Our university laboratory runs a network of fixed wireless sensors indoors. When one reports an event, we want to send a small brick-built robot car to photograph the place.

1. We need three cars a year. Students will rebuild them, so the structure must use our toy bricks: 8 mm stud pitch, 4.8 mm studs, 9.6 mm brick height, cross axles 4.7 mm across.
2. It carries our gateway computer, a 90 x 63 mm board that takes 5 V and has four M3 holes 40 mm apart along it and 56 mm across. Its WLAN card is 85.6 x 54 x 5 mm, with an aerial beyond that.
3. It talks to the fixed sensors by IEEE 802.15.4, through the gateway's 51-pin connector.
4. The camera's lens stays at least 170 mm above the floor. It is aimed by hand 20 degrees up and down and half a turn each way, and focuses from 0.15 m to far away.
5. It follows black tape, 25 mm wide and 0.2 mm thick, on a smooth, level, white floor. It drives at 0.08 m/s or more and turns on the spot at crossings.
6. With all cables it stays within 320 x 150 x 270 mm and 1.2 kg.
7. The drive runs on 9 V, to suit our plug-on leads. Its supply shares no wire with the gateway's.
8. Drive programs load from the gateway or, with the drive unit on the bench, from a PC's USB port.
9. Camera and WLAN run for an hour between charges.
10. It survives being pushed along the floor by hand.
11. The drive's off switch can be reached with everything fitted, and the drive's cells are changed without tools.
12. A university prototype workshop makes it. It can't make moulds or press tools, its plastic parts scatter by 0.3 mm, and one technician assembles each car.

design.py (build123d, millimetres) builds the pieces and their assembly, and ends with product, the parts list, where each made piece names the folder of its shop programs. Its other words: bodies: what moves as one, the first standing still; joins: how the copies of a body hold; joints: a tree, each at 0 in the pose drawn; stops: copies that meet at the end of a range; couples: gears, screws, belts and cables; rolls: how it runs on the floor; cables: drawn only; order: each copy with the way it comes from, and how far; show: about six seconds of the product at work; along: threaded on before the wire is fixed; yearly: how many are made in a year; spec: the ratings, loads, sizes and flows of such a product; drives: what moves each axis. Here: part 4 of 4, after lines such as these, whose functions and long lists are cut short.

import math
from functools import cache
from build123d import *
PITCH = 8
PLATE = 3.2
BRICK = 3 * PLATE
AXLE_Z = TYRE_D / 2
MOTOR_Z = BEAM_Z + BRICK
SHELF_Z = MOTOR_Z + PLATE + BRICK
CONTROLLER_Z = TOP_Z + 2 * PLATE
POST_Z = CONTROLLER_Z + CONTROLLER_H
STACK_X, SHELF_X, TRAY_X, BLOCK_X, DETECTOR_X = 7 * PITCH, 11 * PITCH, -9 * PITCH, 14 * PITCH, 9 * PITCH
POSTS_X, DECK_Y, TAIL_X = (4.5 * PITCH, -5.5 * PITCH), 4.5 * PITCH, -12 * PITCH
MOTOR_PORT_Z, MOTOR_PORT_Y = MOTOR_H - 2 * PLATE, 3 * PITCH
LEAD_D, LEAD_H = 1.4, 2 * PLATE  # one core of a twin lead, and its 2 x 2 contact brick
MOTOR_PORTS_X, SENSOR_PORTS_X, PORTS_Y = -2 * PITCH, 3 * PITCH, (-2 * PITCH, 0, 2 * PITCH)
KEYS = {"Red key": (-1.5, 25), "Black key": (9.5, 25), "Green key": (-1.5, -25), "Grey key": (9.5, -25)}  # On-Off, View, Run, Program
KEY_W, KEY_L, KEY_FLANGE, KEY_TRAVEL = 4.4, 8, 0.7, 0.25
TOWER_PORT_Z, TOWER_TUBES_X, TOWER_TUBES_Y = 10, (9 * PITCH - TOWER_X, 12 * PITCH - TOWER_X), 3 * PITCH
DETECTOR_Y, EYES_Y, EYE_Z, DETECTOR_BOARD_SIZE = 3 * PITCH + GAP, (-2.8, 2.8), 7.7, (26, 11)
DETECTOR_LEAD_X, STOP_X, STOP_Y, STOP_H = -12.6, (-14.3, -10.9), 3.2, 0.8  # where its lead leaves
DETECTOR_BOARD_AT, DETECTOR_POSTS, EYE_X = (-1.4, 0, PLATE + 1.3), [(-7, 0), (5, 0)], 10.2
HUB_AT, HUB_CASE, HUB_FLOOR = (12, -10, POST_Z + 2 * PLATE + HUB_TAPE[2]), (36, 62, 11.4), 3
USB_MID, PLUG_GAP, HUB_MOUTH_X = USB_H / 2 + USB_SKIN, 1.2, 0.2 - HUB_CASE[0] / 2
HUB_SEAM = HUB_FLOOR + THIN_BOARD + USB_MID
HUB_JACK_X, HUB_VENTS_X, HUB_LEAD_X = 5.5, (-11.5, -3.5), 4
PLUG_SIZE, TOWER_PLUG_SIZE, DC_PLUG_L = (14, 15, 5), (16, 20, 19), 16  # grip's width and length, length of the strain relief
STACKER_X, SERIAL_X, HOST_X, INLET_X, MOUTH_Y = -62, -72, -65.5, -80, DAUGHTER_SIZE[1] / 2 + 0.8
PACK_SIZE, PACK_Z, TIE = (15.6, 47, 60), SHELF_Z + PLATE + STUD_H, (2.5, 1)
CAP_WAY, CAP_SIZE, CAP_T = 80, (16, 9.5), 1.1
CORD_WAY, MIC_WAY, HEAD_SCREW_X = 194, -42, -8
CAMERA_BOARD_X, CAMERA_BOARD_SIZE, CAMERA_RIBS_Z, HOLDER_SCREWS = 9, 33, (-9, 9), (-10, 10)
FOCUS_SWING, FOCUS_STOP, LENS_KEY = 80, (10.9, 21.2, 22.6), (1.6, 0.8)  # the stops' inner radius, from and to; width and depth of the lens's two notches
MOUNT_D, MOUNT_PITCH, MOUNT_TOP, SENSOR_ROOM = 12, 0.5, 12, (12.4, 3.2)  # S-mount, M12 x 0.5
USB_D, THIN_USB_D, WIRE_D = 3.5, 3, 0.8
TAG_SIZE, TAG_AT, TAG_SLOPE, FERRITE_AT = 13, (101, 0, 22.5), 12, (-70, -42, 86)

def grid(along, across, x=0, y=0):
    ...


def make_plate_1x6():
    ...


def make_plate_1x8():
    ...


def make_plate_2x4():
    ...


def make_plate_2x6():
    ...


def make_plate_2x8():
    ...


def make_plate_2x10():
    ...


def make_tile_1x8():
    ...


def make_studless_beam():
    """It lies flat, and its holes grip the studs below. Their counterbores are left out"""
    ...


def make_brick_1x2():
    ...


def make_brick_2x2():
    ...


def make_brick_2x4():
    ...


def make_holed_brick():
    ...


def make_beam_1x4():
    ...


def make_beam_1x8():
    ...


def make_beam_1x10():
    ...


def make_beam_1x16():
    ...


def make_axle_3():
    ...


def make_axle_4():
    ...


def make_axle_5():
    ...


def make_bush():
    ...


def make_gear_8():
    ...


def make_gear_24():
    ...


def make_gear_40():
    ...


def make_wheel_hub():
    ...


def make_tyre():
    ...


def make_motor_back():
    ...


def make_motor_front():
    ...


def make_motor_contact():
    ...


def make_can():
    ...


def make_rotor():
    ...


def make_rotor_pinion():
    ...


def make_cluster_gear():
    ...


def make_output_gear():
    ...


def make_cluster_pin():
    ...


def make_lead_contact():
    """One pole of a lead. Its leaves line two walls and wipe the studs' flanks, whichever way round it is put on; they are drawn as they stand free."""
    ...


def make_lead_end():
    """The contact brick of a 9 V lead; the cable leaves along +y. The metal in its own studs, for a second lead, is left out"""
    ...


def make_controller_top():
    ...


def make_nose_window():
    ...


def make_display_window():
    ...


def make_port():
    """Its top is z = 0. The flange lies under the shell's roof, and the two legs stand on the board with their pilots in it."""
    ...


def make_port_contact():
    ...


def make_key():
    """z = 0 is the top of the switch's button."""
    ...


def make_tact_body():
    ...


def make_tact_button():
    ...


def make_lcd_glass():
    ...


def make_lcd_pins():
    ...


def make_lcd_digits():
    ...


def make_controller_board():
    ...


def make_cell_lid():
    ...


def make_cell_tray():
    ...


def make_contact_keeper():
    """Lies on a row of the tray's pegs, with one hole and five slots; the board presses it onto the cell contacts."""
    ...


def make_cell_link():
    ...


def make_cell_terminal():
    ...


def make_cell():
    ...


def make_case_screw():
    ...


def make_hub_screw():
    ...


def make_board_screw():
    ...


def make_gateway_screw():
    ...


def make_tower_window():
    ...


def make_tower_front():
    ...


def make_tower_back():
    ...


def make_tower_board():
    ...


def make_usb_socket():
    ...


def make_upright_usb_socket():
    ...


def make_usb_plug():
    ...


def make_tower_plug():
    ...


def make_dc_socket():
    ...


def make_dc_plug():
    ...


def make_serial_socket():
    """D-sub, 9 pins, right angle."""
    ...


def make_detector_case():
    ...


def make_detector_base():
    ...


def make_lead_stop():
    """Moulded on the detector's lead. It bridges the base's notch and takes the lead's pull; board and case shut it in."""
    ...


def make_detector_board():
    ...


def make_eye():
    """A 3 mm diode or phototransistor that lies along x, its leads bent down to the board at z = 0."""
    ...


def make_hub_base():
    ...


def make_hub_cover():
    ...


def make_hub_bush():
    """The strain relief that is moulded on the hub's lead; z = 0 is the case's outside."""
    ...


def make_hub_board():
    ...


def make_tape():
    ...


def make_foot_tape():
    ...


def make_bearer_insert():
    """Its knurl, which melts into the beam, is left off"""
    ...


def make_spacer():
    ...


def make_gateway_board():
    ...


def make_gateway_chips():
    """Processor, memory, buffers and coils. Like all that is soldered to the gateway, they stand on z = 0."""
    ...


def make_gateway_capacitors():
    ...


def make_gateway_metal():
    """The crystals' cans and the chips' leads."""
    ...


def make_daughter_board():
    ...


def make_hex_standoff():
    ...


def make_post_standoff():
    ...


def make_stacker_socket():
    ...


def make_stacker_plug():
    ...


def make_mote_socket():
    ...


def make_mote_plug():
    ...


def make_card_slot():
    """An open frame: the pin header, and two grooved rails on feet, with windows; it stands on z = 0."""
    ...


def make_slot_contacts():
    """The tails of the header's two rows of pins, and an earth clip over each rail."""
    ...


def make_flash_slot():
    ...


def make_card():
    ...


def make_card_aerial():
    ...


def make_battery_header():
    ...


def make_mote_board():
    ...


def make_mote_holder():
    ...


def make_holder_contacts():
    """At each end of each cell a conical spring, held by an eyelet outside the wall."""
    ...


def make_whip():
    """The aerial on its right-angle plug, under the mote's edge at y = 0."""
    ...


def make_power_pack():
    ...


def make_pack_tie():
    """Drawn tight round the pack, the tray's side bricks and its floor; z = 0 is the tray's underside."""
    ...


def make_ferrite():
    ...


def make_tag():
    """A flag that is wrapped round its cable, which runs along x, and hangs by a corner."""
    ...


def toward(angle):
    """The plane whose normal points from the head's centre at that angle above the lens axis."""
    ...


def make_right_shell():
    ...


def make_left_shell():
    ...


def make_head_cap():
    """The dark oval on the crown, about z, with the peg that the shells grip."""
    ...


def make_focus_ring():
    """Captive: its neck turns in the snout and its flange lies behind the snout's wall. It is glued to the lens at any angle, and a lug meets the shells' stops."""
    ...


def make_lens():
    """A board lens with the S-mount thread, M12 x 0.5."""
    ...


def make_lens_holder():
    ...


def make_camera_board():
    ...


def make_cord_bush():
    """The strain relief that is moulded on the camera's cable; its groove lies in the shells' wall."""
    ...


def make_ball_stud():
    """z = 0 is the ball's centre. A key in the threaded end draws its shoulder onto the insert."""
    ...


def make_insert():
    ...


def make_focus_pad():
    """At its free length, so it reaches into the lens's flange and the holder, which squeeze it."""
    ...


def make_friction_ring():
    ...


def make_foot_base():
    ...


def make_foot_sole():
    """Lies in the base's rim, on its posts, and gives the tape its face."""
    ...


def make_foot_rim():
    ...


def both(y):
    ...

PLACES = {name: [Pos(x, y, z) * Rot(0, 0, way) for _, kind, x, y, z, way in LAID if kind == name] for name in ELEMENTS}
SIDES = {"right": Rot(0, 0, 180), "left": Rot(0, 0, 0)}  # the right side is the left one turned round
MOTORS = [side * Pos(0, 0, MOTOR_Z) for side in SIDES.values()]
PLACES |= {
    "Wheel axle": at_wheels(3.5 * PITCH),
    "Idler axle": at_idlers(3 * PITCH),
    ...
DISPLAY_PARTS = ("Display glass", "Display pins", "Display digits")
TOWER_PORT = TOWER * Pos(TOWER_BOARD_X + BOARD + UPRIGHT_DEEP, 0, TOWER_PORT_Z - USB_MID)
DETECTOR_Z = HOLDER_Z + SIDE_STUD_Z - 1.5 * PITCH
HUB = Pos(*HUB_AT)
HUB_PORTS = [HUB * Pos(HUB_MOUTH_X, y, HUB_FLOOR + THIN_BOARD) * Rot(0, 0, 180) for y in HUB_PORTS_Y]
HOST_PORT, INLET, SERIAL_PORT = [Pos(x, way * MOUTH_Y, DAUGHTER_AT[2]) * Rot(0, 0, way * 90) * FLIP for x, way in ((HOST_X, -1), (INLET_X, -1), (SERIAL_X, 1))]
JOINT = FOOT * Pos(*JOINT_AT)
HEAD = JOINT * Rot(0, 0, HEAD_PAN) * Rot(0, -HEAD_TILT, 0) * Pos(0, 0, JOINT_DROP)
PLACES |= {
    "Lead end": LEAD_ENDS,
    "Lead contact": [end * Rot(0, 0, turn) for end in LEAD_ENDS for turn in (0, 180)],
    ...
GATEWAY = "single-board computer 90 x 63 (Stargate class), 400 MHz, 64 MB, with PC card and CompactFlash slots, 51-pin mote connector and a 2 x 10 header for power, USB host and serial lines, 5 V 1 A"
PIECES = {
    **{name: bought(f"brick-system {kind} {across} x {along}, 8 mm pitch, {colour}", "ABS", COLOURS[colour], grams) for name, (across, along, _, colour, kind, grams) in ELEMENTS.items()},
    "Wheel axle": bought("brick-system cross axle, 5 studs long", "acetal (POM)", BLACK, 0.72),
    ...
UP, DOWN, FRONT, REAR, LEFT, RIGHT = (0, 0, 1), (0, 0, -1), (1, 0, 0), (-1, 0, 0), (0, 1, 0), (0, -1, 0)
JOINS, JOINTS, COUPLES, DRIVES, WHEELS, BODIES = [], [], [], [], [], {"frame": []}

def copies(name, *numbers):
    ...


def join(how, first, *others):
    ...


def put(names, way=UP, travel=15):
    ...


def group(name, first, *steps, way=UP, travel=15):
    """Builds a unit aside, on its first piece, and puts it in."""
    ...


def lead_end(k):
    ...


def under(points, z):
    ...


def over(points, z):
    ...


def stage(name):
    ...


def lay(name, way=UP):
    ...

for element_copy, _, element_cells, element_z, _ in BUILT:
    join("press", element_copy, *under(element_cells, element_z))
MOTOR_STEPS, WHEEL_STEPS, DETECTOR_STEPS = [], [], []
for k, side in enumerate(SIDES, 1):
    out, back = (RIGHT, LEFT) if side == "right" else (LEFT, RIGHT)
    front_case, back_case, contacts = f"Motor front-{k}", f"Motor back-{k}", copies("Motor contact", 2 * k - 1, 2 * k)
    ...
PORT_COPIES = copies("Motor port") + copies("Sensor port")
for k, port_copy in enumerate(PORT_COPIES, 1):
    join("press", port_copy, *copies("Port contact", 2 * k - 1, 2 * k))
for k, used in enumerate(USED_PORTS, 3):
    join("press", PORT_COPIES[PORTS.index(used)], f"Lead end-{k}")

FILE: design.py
for k, key_name in enumerate(KEYS, 1):
    key_body = key_name.lower()
    BODIES[key_body] = [f"{key_name}-1", f"Switch button-{k}"]
    join("press", *BODIES[key_body])
    JOINTS.append({"name": key_body, "type": "slide", "on": "frame", "moves": key_body, "at": list(PLACES[key_name][0].position), "axis": list(DOWN), "range": [0, KEY_TRAVEL], "holds_by": [f"Key switch-{k}", f"Switch button-{k}"]})
join("solder", "Controller board-1", "Display pins-1", *copies("Key switch"), *copies("Port contact"), *copies("Cell terminal"))
join("glue", "Display glass-1", "Display pins-1", "Display digits-1")  # one unit as sold: its digits lie between the plates
join("snap", "Cell lid-1", "Cell tray-1")
join("press", "Controller top-1", *over([cell for x in POSTS_X for cell in grid(1, 6, x)], POST_Z))
join("glue", "Controller top-1", "Nose window-1", "Display window-1")
join("press", "Cell lid-1", *under(grid(12, 8), CONTROLLER_Z))
CONTROLLER_STEPS = group(
    "programmable brick", "Cell tray-1", put(copies("Cell link") + copies("Cell terminal")), put(copies("Contact keeper")),
    *group("controller circuit", "Controller board-1", put([f"{name}-1" for name in DISPLAY_PARTS]), *[put([f"Key switch-{k}", f"Switch button-{k}"]) for k in range(1, 5)], put([f"{name}-1" for name in KEYS]),
           *[step for k, name in enumerate(PORT_COPIES, 1) for step in group(f"port {k}", name, put(copies("Port contact", 2 * k - 1, 2 * k), travel=18))]),
    *group("top shell", "Controller top-1", put("Display window-1", DOWN, 20), put("Nose window-1", FRONT), travel=20),
    put(copies("Case screw", 1, 2, 3, 4), DOWN, 30), put(copies("Cell", *range(1, 7)), DOWN, 20), put("Cell lid-1", DOWN, 20), travel=20)

join("glue", "Tower front-1", "Tower window-1")
join("solder", "Tower board-1", "Tower socket-1")
join("press", "Tower socket-1", "Tower plug-1")
for tower_half in ("Tower front-1", "Tower back-1"):
    join("press", tower_half, *under([(SHELF_X + PITCH / 2, y + PITCH / 2) for y in both(TOWER_TUBES_Y)], SHELF_Z + PLATE))
TOWER_STEPS = group(
    "tower", "Tower front-1", put("Tower window-1", REAR), *group("tower circuit", "Tower board-1", put("Tower socket-1", FRONT), way=FRONT),
    put("Tower back-1", FRONT, 25), put(copies("Case screw", 5, 6, 7, 8), FRONT, 30), travel=60)
join("solder", "Hub board-1", *copies("USB socket", 1, 2, 3, 4), "DC socket-1")
join("press", "USB socket-1", "Black USB plug-1")
join("press", "USB socket-2", "Grey USB plug-1")
# The hub is taped to a seat of its own, which stands on the studs of the two idle ports; its right end lies loose on a sensor plug.
join("glue", "Foam tape-1", "Hub base-1", *stage("hub seat")[1:])
join("press", stage("hub seat")[0], "Motor port-2", "Sensor port-2")
HUB_STEPS = group(
    "hub", "Hub base-1", *group("hub circuit", "Hub board-1", put([*copies("USB socket", 1, 2, 3, 4), "DC socket-1"])), put("Hub bush-1"), put("Hub cover-1"), put(copies("Hub screw"), DOWN),
    put(["Black USB plug-1", "Grey USB plug-1"], REAR), put("Foam tape-1", DOWN))

# The deck with the gateway, the card and the mote. The bearers lie on the tail's plate and the rear post, so that plugging the mote on presses their studs home.
# Every board screw pulls on brass: an insert, a standoff or a post.
GATEWAY_PARTS = [f"{name}-1" for name, piece in PIECES.items() if piece.get("bought") == GATEWAY]
BEARER_STEPS = []
for k, bearer_copy in enumerate(stage("bearers"), 1):
    inserts = copies("Bearer insert", k, 2 + k)
    join("press", bearer_copy, *inserts)  # the inserts are melted into its holes with a hot tip
    BEARER_STEPS += group(f"bearer {k}", bearer_copy, put(inserts))
join("solder", *GATEWAY_PARTS)  # as it is sold
join("solder", "Daughter board-1", "Stacking socket-1", "Serial socket-1", "USB socket-5", "DC socket-2")
join("solder", "Mote board-1", "Mote plug-1", "Mote cell holder-1", "Whip aerial-1")  # the aerial plugs into a soldered jack
join("press", "Stacking socket-1", "Stacking plug-1")
join("press", "Mote socket-1", "Mote plug-1")
join("glue", "WLAN card-1", "Card aerial-1")  # one unit as sold
join("press", "Card slot-1", "WLAN card-1")
join("press", "USB socket-5", "Black USB plug-2")
join("press", "DC socket-2", "DC plug-1")
join("clamp", "Holder contacts-1", *copies("Cell", 7, 8))
join("rests", "Power pack-1", *under(grid(2, 6, TRAY_X), SHELF_Z + PLATE))
join("tie", "Pack tie-1", "Power pack-1")
DECK_STEPS = group(
    "deck", stage("deck")[0], *lay("deck")[1:], *lay("deck plates", DOWN), *lay("deck beams"), *lay("under deck", DOWN), *BEARER_STEPS, put(copies("Spacer")),
    *group("gateway", GATEWAY_PARTS, put(copies("Standoff"), DOWN), put(copies("Mote post")), travel=20), put(copies("Gateway screw")),
    *group("mote", "Mote board-1", put(["Mote cell holder-1", "Holder contacts-1"]), put("Mote plug-1", DOWN), put("Whip aerial-1", LEFT)),
    put(copies("Board screw", 3, 4), travel=25), put(copies("Cell", 7, 8), travel=20),
    *group("daughterboard", "Daughter board-1", put("Stacking socket-1"), put(["Serial socket-1", "USB socket-5", "DC socket-2"], DOWN), way=DOWN, travel=32),
    put(copies("Board screw", 1, 2), DOWN, 30), travel=30)

# The webcam: as their screw draws the shells together, they squeeze the friction ring onto the ball stud.
BODIES["camera"] = [f"{name}-1" for name in ("Right shell", "Left shell", "Head cap", "Cord bush", "Camera board", "Lens holder", "Focus pad", "Friction ring")] + copies("Case screw", 9, 10, 11)
BODIES["lens"] = ["Lens-1", "Focus ring-1"]
# The neck stops tilt and lean. The turn has no stop: its range is what the cable allows
JOINTS.append({"name": "camera", "type": "ball", "on": "frame", "moves": "camera", "at": list(JOINT.position), "axis": list(UP), "range": {"tilt": [-12, 38], "lean": [-20, 20], "turn": [-180, 180]}, "holds_by": ["Friction ring-1", "Ball stud-1"]})
join("glue", "Foot base-1", "Foot rim-1", "Foot sole-1")
join("press", "Foot rim-1", "Insert-1")  # it is melted in with a hot tip
join("glue", "Lens-1", "Focus ring-1")  # with the lens at far focus and the lug 30 degrees short of the left shell's stop
join("glue", "Head cap-1", "Left shell-1")
join("glue", "Foot tape-1", "Foot sole-1", "WLAN card-1")  # to the card alone, which slides out with the webcam on it; the tile on the front post takes their load


def seen_from_head(way):
    return (HEAD * Pos(*way)).position - HEAD.position


AHEAD, HEAD_RIGHT = seen_from_head(FRONT), seen_from_head(RIGHT)
# Between its stops the ring moves the lens 0.22 mm. Far focus lies 30 degrees from the left shell's stop; the other 130 reach 0.12 m.
JOINTS.append({"name": "focus", "type": "screw", "on": "camera", "moves": "lens", "at": list(HEAD.position), "axis": list(AHEAD), "pitch": MOUNT_PITCH, "range": list(both(FOCUS_SWING)), "holds_by": ["Focus pad-1", "Lens-1"]})
STOPS = [{"joint": "focus", "at": at, "between": ["Focus ring-1", shell]} for at, shell in zip(both(FOCUS_SWING), ("Left shell-1", "Right shell-1"))]
CAMERA_STEPS = group(
    "webcam", "Foot rim-1", put("Insert-1"),
    *group("head", "Left shell-1",
           *group("camera circuit", "Camera board-1", put("Lens holder-1", AHEAD), put(copies("Case screw", 10, 11), -AHEAD), put("Focus pad-1", AHEAD), put("Lens-1", AHEAD), put("Focus ring-1", AHEAD), way=HEAD_RIGHT, travel=25),
           put("Cord bush-1", HEAD_RIGHT), *group("ball joint", "Ball stud-1", put("Friction ring-1"), way=HEAD_RIGHT), put("Right shell-1", HEAD_RIGHT, 25), put("Case screw-9", HEAD_RIGHT, 40),
           put("Head cap-1", seen_from_head(toward(CAP_WAY).z_dir))),
    put("Foot base-1", DOWN, 25), put("Foot sole-1", DOWN), put("Foot tape-1", DOWN))

ORDER = [
    *lay("chassis"), *lay("underside", DOWN), *MOTOR_STEPS, *WHEEL_STEPS, *DETECTOR_STEPS, *lay("top"),
    *CONTROLLER_STEPS, *[put(lead_end(k)) for k in range(3, 7)], *lay("hub seat"), *HUB_STEPS, *TOWER_STEPS, *lay("stop block"), put("Tower plug-1", FRONT, 32),
    put("Power pack-1", travel=50), {"put": ["Pack tie-1"], "in_place": "tied"}, *lay("posts"), *DECK_STEPS, *lay("card rest"), put(["WLAN card-1", "Card aerial-1"], FRONT, 90), *CAMERA_STEPS,
    put(["Black USB plug-2", "DC plug-1"], RIGHT, 20), put(["Ferrite sleeve-1", "Cable tag-1"], RIGHT, 20),
]


# ================================================================ cables
def cable(d, finish, points, start, end, carried=0):
    """A smooth run through the points, with its directions at both ends; the camera carries the first few."""
    points = [Vector(point) for point in points]
    ways = [Vector(start), *[(b - a).normalized() + (c - b).normalized() for a, b, c in zip(points, points[1:], points[2:])], Vector(end)]
    return {"d": d, "finish": finish, "through": [["camera" if k < carried else "frame", list(point), list(way.normalized())] for k, (point, way) in enumerate(zip(points, ways))]}


def twin_lead(points, start, end):
    """Two cores side by side; at both ends they lie apart along x."""
    points, apart = [Vector(point) for point in points], [Vector(FRONT)] * 2
    for before, after in zip(points[1:], points[3:-1]):
        way = (after - before).normalized()
        apart.append((apart[-1] - way * apart[-1].dot(way)).normalized())
    apart += [Vector(math.copysign(1, apart[-1].X), 0, 0)] * 2
    return [cable(LEAD_D, "black rubber", [point + side * way * LEAD_D / 2 for point, side in zip(points, apart)], start, end) for way in (-1, 1)]


def on(place, *point):
    return (place * Pos(*point)).position


def sided(way, points):
    return [(x, way * y, z) for x, y, z in points]


PORT_LEAD_Z, MOTOR_LEAD_Z = POST_Z + LEAD_H / 2, MOTOR_Z + MOTOR_PORT_Z + LEAD_H / 2
MOTOR_LEAD = [(0, MOTOR_PORT_Y, MOTOR_LEAD_Z), (0, 32, MOTOR_LEAD_Z), (5, 38, 55), (15, 36, 63), (19, 35, 76), (13, 35.5, 87.5), (0, 37, 89.5), (-10, 36.5, 92), (MOTOR_PORTS_X, 28, PORT_LEAD_Z), (MOTOR_PORTS_X, PORTS_Y[-1], PORT_LEAD_Z)]
SENSOR_LEADS = {
    -1: [(23, 34, 88), (21.5, 33.5, 70), (21, 36, 55), (23, 30, 46.5), (30, 16, 42)],
    1: [(30, 34.5, 92), (43, 36, 81), (53, 37, 66), (50, 38, 52), (42, 30, 46.5), (35, 17, 41)],
}
SENSOR_LEAD_START = [(SENSOR_PORTS_X, PORTS_Y[-1], PORT_LEAD_Z), (SENSOR_PORTS_X, 27, PORT_LEAD_Z)]
DETECTOR_LEAD_Z = DETECTOR_Z - DETECTOR_LEAD_X
SENSOR_LEAD_END = [(37, 6, 31), (47, 4, AXLE_Z), (62, 4, AXLE_Z - 1), (70.5, 2.8, 25.5), (DETECTOR_X, 8.5, DETECTOR_LEAD_Z), (DETECTOR_X, DETECTOR_Y - PLATE - BRICK + DETECTOR_BOARD_AT[2], DETECTOR_LEAD_Z)]
MOTOR_WIRES = [[(-4.5, 17.8, 19.9), (-7, 17.6, 19.6), (-9.8, 15, 17.7), (-10.2, 11.6, 16.8)], [(-4.5, 30.2, 19.9), (-7.5, 28, 18.6), (-9.8, 20, 13.7), (-10.2, 11.6, 12.8)]]
COIL_TURNS, COIL_Z, COIL_RISE = 6, 58.5, 3.7
COIL = [(-74.5 + k / 16 + (24 - k / 16) * math.sin(k * math.pi / 4), -(35.5 - k / 16) * math.cos(k * math.pi / 4), COIL_Z + COIL_RISE * k / 8) for k in range(8 * COIL_TURNS + 1)]
CORD_OUT = toward(CORD_WAY).z_dir
CAMERA_CORD = [on(HEAD, CAMERA_BOARD_X, 13.4, 0), on(HEAD, 2, 11.5, -2.5), on(HEAD, -10, 3.5, -5.6), on(HEAD, *CORD_OUT * 23), on(HEAD, *CORD_OUT * 32)]
CAMERA_LOOP = [(-72, 16, 199), (-95, 24, 199), (-109, 32, 190), (-112, 40, 173), (-106, 47, 151), (-105, 47, 121), (-108, 38, 98), (-108, 12, 85), (-102, -14, 76), (-96, -28, 67), (-87, -35, 60)]
TOWER_LOOP = [(154, 0, 49), (159, 0, 37), (151, 0, 22), (131, 0, 17), TAG_AT, (85, 0, 24.5), (64, 0, 21.3), (0, 0, 21.3), (-20, 0, 21.5), (-34, 1, 31), (-37, 15, 44), (-37, 33, 47.5), (-39, 43, 60), (-39, 41, 95), (-34, 28, 114), (-31, 0, 117.5), (-29, -28, 118), (-29, -42, 114), (-39, -47, 103), (-53, -47, 102), (-60, -41, 111), (-53, -29, 114.5), (-40, -20, 110)]
HUB_LOOP = [(11, 35, 110), (-2, 38, 114), (-16, 28, 117), (-20, 0, 117.5), (-22, -32, 119), (-23, -47, 113), (-29, -53, 100), (-45, -56, 95), (-59, -63, 99), (-65, -71, 111), (HOST_X, -64, 122.5)]
POWER_LOOP = [(-78, -60, 118), (-79, -62, 104), (-86, -54, 91), (FERRITE_AT[0] - 9, *FERRITE_AT[1:]), (FERRITE_AT[0] + 9, *FERRITE_AT[1:]), (-52, -32, 89), (-52, -10, 94)]


def plug_end(place, size):
    return on(place, PLUG_GAP + size[1] + size[2], 0, USB_MID)


# Rails
#   9 V, 0.8 A at most: six AA cells, through the links and terminals to the controller board, which makes its own 5 V.
#     Motors: one DRV8847 bridge each (1 A; stall is 0.35 A), by ports A and C, the twin leads, the motor contacts and two wires.
#     Light detectors: fed with 6 mA each through 150 ohm and a diode, and read on the same pair in the pauses through 10 k, by ports 1 and 3.
#     Each has a diode bridge, so its lead goes on any way round.
#     Stop: by the red On-Off key the processor puts both bridges to sleep and stops feeding the detectors.
#     There are no brakes, encoders or fans; a bridge shorts its motor to stop it. A TVS diode takes what the motors give when the car is pushed.
#   5 V, 2 A at most: the power pack, by the DC lead to the daughterboard and the stacking connector to the gateway (1 A with the card).
#     It gives 1.4 A in all, for 1.2 hours. The gateway makes its own 3.3 V and core rail.
#     USB, 0.5 A: daughterboard to hub by the pale lead; hub to webcam (0.15 A) by the black one, to the tower (0.1 A) by the grey one.
#   3 V, 30 mA: the mote's own two AA cells, by its fuse and slide switch. The tower commands the controller by infrared, so no cable joins the rails.
CABLES = [
    *[core for way in (-1, 1) for core in twin_lead(sided(way, MOTOR_LEAD), (0, way, 0), (0, -way, 0))],
    *[core for way, run in SENSOR_LEADS.items() for core in twin_lead(sided(way, [*SENSOR_LEAD_START, *run, *SENSOR_LEAD_END]), (0, way, 0), (0, way, 0))],
    *[cable(WIRE_D, finish, [on(motor, *point) for point in wire], on(side, *REAR), on(side, *RIGHT)) for motor, side in zip(MOTORS, SIDES.values()) for wire, finish in zip(MOTOR_WIRES, ("red plastic", "black plastic"))],
    cable(USB_D, "#15161f rubber", [*CAMERA_CORD, *CAMERA_LOOP, *COIL, (-56, -35, 89), (-43, -33, 104), plug_end(HUB_PORTS[0], PLUG_SIZE)], -AHEAD, FRONT, carried=len(CAMERA_CORD)),
    cable(THIN_USB_D, "#b4bcc0 plastic", [plug_end(TOWER_PORT, TOWER_PLUG_SIZE), *TOWER_LOOP, plug_end(HUB_PORTS[1], PLUG_SIZE)], FRONT, FRONT),
    cable(USB_D, "#c9d2d2 plastic", [on(HUB, HUB_LEAD_X, 18, HUB_SEAM - 1.1), *[on(HUB, HUB_LEAD_X, HUB_CASE[1] / 2 + y, HUB_SEAM) for y in (0, 5)], *HUB_LOOP, plug_end(HOST_PORT, PLUG_SIZE)], LEFT, LEFT),
    cable(USB_D, "#c9d2d2 plastic", [on(INLET, DC_PLUG_L, 0, USB_MID), *POWER_LOOP, (TRAY_X + PACK_SIZE[0] / 2, 2, 95)], RIGHT, REAR),
]

if __name__ == "__main__":
    assembly = Compound(children=[
        *[place * make_plate_1x6() for place in PLACES["Grey plate 1x6"]],  # Grey plate 1x6
        *[place * make_plate_1x8() for place in PLACES["Grey plate 1x8"]],  # Grey plate 1x8
        *[place * make_plate_2x4() for place in PLACES["Grey plate 2x4"]],  # Grey plate 2x4
        *[place * make_plate_2x6() for place in PLACES["Grey plate 2x6"]],  # Grey plate 2x6
        *[place * make_plate_2x6() for place in PLACES["Green plate 2x6"]],  # Green plate 2x6
        *[place * make_plate_2x8() for place in PLACES["Grey plate 2x8"]],  # Grey plate 2x8
        *[place * make_plate_2x8() for place in PLACES["Green plate 2x8"]],  # Green plate 2x8
        *[place * make_plate_2x8() for place in PLACES["Black plate 2x8"]],  # Black plate 2x8
        PLACES["Grey plate 2x10"][0] * make_plate_2x10(),  # Grey plate 2x10-1
        *[place * make_tile_1x8() for place in PLACES["Tile 1x8"]],  # Tile 1x8
        *[place * make_studless_beam() for place in PLACES["Studless beam"]],  # Studless beam
        *[place * make_brick_1x2() for place in PLACES["Brick 1x2"]],  # Brick 1x2
        *[place * make_brick_2x2() for place in PLACES["Brick 2x2"]],  # Brick 2x2
        *[place * make_brick_2x4() for place in PLACES["Brick 2x4"]],  # Brick 2x4
        *[place * make_holed_brick() for place in PLACES["Holed brick"]],  # Holed brick
        *[place * make_beam_1x4() for place in PLACES["Beam 1x4"]],  # Beam 1x4
        *[place * make_beam_1x8() for place in PLACES["Beam 1x8"]],  # Beam 1x8
        *[place * make_beam_1x10() for place in PLACES["Beam 1x10"]],  # Beam 1x10
        *[place * make_beam_1x16() for place in PLACES["Beam 1x16"]],  # Beam 1x16
        *[place * make_axle_5() for place in PLACES["Wheel axle"]],  # Wheel axle
        *[place * make_axle_4() for place in PLACES["Idler axle"]],  # Idler axle
        *[place * make_axle_3() for place in PLACES["Output axle"]],  # Output axle
        *[place * make_bush() for place in PLACES["Bush"]],  # Bush
        *[place * make_gear_40() for place in PLACES["Wheel gear"]],  # Wheel gear
        *[place * make_gear_24() for place in PLACES["Idler gear"]],  # Idler gear
        *[place * make_gear_8() for place in PLACES["Pinion"]],  # Pinion
        *[place * make_wheel_hub() for place in PLACES["Wheel hub"]],  # Wheel hub
        *[place * make_tyre() for place in PLACES["Tyre"]],  # Tyre
        *[place * make_motor_back() for place in PLACES["Motor back"]],  # Motor back
        *[place * make_motor_front() for place in PLACES["Motor front"]],  # Motor front
        *[place * make_output_gear() for place in PLACES["Output gear"]],  # Output gear
        *[place * make_cluster_gear() for place in PLACES["Cluster gear"]],  # Cluster gear
        *[place * make_rotor_pinion() for place in PLACES["Rotor pinion"]],  # Rotor pinion
        *[place * make_motor_contact() for place in PLACES["Motor contact"]],  # Motor contact
        *[place * make_cluster_pin() for place in PLACES["Cluster pin"]],  # Cluster pin
        *[place * make_can() for place in PLACES["Motor can"]],  # Motor can
        *[place * make_rotor() for place in PLACES["Rotor"]],  # Rotor
        *[place * make_lead_end() for place in PLACES["Lead end"]],  # Lead end
        *[place * make_lead_contact() for place in PLACES["Lead contact"]],  # Lead contact
        PLACES["Controller top"][0] * make_controller_top(),  # Controller top-1
        PLACES["Cell tray"][0] * make_cell_tray(),  # Cell tray-1
        PLACES["Cell lid"][0] * make_cell_lid(),  # Cell lid-1
        PLACES["Nose window"][0] * make_nose_window(),  # Nose window-1
        PLACES["Display window"][0] * make_display_window(),  # Display window-1
        *[place * make_port() for place in PLACES["Motor port"]],  # Motor port
        *[place * make_port() for place in PLACES["Sensor port"]],  # Sensor port
        *[place * make_port_contact() for place in PLACES["Port contact"]],  # Port contact
        *[place * make_cell_link() for place in PLACES["Cell link"]],  # Cell link
        *[place * make_cell_terminal() for place in PLACES["Cell terminal"]],  # Cell terminal
        *[place * make_contact_keeper() for place in PLACES["Contact keeper"]],  # Contact keeper
        PLACES["Red key"][0] * make_key(),  # Red key-1
        PLACES["Black key"][0] * make_key(),  # Black key-1
        PLACES["Green key"][0] * make_key(),  # Green key-1
        PLACES["Grey key"][0] * make_key(),  # Grey key-1
        PLACES["Controller board"][0] * make_controller_board(),  # Controller board-1
        *[place * make_tact_body() for place in PLACES["Key switch"]],  # Key switch
        *[place * make_tact_button() for place in PLACES["Switch button"]],  # Switch button
        PLACES["Display glass"][0] * make_lcd_glass(),  # Display glass-1
        PLACES["Display pins"][0] * make_lcd_pins(),  # Display pins-1
        PLACES["Display digits"][0] * make_lcd_digits(),  # Display digits-1
        *[place * make_cell() for place in PLACES["Cell"]],  # Cell
        *[place * make_case_screw() for place in PLACES["Case screw"]],  # Case screw
        PLACES["Tower front"][0] * make_tower_front(),  # Tower front-1
        PLACES["Tower back"][0] * make_tower_back(),  # Tower back-1
        PLACES["Tower window"][0] * make_tower_window(),  # Tower window-1
        PLACES["Tower board"][0] * make_tower_board(),  # Tower board-1
        PLACES["Tower socket"][0] * make_upright_usb_socket(),  # Tower socket-1
        PLACES["Tower plug"][0] * make_tower_plug(),  # Tower plug-1
        PLACES["Cable tag"][0] * make_tag(),  # Cable tag-1
        *[place * make_detector_case() for place in PLACES["Detector case"]],  # Detector case
        *[place * make_detector_base() for place in PLACES["Detector base"]],  # Detector base
        *[place * make_lead_stop() for place in PLACES["Lead stop"]],  # Lead stop
        *[place * make_detector_board() for place in PLACES["Detector board"]],  # Detector board
        *[place * make_eye() for place in PLACES["Red diode"]],  # Red diode
        *[place * make_eye() for place in PLACES["Phototransistor"]],  # Phototransistor
        PLACES["Hub base"][0] * make_hub_base(),  # Hub base-1
        PLACES["Hub cover"][0] * make_hub_cover(),  # Hub cover-1
        *[place * make_hub_screw() for place in PLACES["Hub screw"]],  # Hub screw
        PLACES["Hub bush"][0] * make_hub_bush(),  # Hub bush-1
        PLACES["Hub board"][0] * make_hub_board(),  # Hub board-1
        *[place * make_usb_socket() for place in PLACES["USB socket"]],  # USB socket
        *[place * make_dc_socket() for place in PLACES["DC socket"]],  # DC socket
        *[place * make_usb_plug() for place in PLACES["Black USB plug"]],  # Black USB plug
        PLACES["Grey USB plug"][0] * make_usb_plug(),  # Grey USB plug-1
        PLACES["DC plug"][0] * make_dc_plug(),  # DC plug-1
        PLACES["Foam tape"][0] * make_tape(),  # Foam tape-1
        PLACES["Foot tape"][0] * make_foot_tape(),  # Foot tape-1
        *[place * make_bearer_insert() for place in PLACES["Bearer insert"]],  # Bearer insert
        *[place * make_spacer() for place in PLACES["Spacer"]],  # Spacer
        *[place * make_gateway_screw() for place in PLACES["Gateway screw"]],  # Gateway screw
        PLACES["Gateway board"][0] * make_gateway_board(),  # Gateway board-1
        PLACES["Gateway chips"][0] * make_gateway_chips(),  # Gateway chips-1
        PLACES["Gateway capacitors"][0] * make_gateway_capacitors(),  # Gateway capacitors-1
        PLACES["Gateway metal"][0] * make_gateway_metal(),  # Gateway metal-1
        PLACES["Daughter board"][0] * make_daughter_board(),  # Daughter board-1
        PLACES["Mote board"][0] * make_mote_board(),  # Mote board-1
        PLACES["Serial socket"][0] * make_serial_socket(),  # Serial socket-1
        *[place * make_hex_standoff() for place in PLACES["Standoff"]],  # Standoff
        *[place * make_post_standoff() for place in PLACES["Mote post"]],  # Mote post
        *[place * make_board_screw() for place in PLACES["Board screw"]],  # Board screw
        PLACES["Stacking socket"][0] * make_stacker_socket(),  # Stacking socket-1
        PLACES["Stacking plug"][0] * make_stacker_plug(),  # Stacking plug-1
        PLACES["Card slot"][0] * make_card_slot(),  # Card slot-1
        PLACES["Slot contacts"][0] * make_slot_contacts(),  # Slot contacts-1
        PLACES["Flash slot"][0] * make_flash_slot(),  # Flash slot-1
        PLACES["Battery header"][0] * make_battery_header(),  # Battery header-1
        PLACES["WLAN card"][0] * make_card(),  # WLAN card-1
        PLACES["Card aerial"][0] * make_card_aerial(),  # Card aerial-1
        PLACES["Mote socket"][0] * make_mote_socket(),  # Mote socket-1
        PLACES["Mote plug"][0] * make_mote_plug(),  # Mote plug-1
        PLACES["Mote cell holder"][0] * make_mote_holder(),  # Mote cell holder-1
        PLACES["Holder contacts"][0] * make_holder_contacts(),  # Holder contacts-1
        PLACES["Whip aerial"][0] * make_whip(),  # Whip aerial-1
        PLACES["Power pack"][0] * make_power_pack(),  # Power pack-1
        PLACES["Pack tie"][0] * make_pack_tie(),  # Pack tie-1
        PLACES["Ferrite sleeve"][0] * make_ferrite(),  # Ferrite sleeve-1
        PLACES["Foot base"][0] * make_foot_base(),  # Foot base-1
        PLACES["Foot sole"][0] * make_foot_sole(),  # Foot sole-1
        PLACES["Foot rim"][0] * make_foot_rim(),  # Foot rim-1
        PLACES["Insert"][0] * make_insert(),  # Insert-1
        PLACES["Ball stud"][0] * make_ball_stud(),  # Ball stud-1
        PLACES["Friction ring"][0] * make_friction_ring(),  # Friction ring-1
        PLACES["Right shell"][0] * make_right_shell(),  # Right shell-1
        PLACES["Left shell"][0] * make_left_shell(),  # Left shell-1
        PLACES["Head cap"][0] * make_head_cap(),  # Head cap-1
        PLACES["Focus ring"][0] * make_focus_ring(),  # Focus ring-1
        PLACES["Cord bush"][0] * make_cord_bush(),  # Cord bush-1
        PLACES["Camera board"][0] * make_camera_board(),  # Camera board-1
        PLACES["Lens holder"][0] * make_lens_holder(),  # Lens holder-1
        PLACES["Focus pad"][0] * make_focus_pad(),  # Focus pad-1
        PLACES["Lens"][0] * make_lens(),  # Lens-1
    ])

product = {
    "name": "Brick-built mobile sensor with webcam",
    "yearly": 3,
    "pieces": PIECES,
    "bodies": BODIES,
    "joins": JOINS,
    "joints": JOINTS,
    "stops": STOPS,
    "couples": COUPLES,
    "drives": DRIVES,
    "rolls": {"along": list(FRONT), "wheels": WHEELS},  # it also turns on the spot, with its sides running against each other
    "cables": CABLES,
    "order": ORDER,
    "show": [
        {"move": {"red key": KEY_TRAVEL}, "seconds": 0.2},
        {"move": {"red key": 0}, "seconds": 0.2},
        {"move": {"roll": 260}, "seconds": 2.5},  # one step of the tape grid
        {"move": {"camera.turn": 50, "camera.tilt": 15}, "seconds": 0.8},  # the camera is aimed by hand
        {"move": {"camera.turn": -45, "camera.tilt": 0}, "seconds": 1},
        {"move": {"focus": 60}, "seconds": 0.5},
        {"move": {"camera.turn": 0, "roll": 0}, "seconds": 2.5},
    ],
    "spec": {"size": [None, None, 240], "grams": 1000, "volts": 9},
}
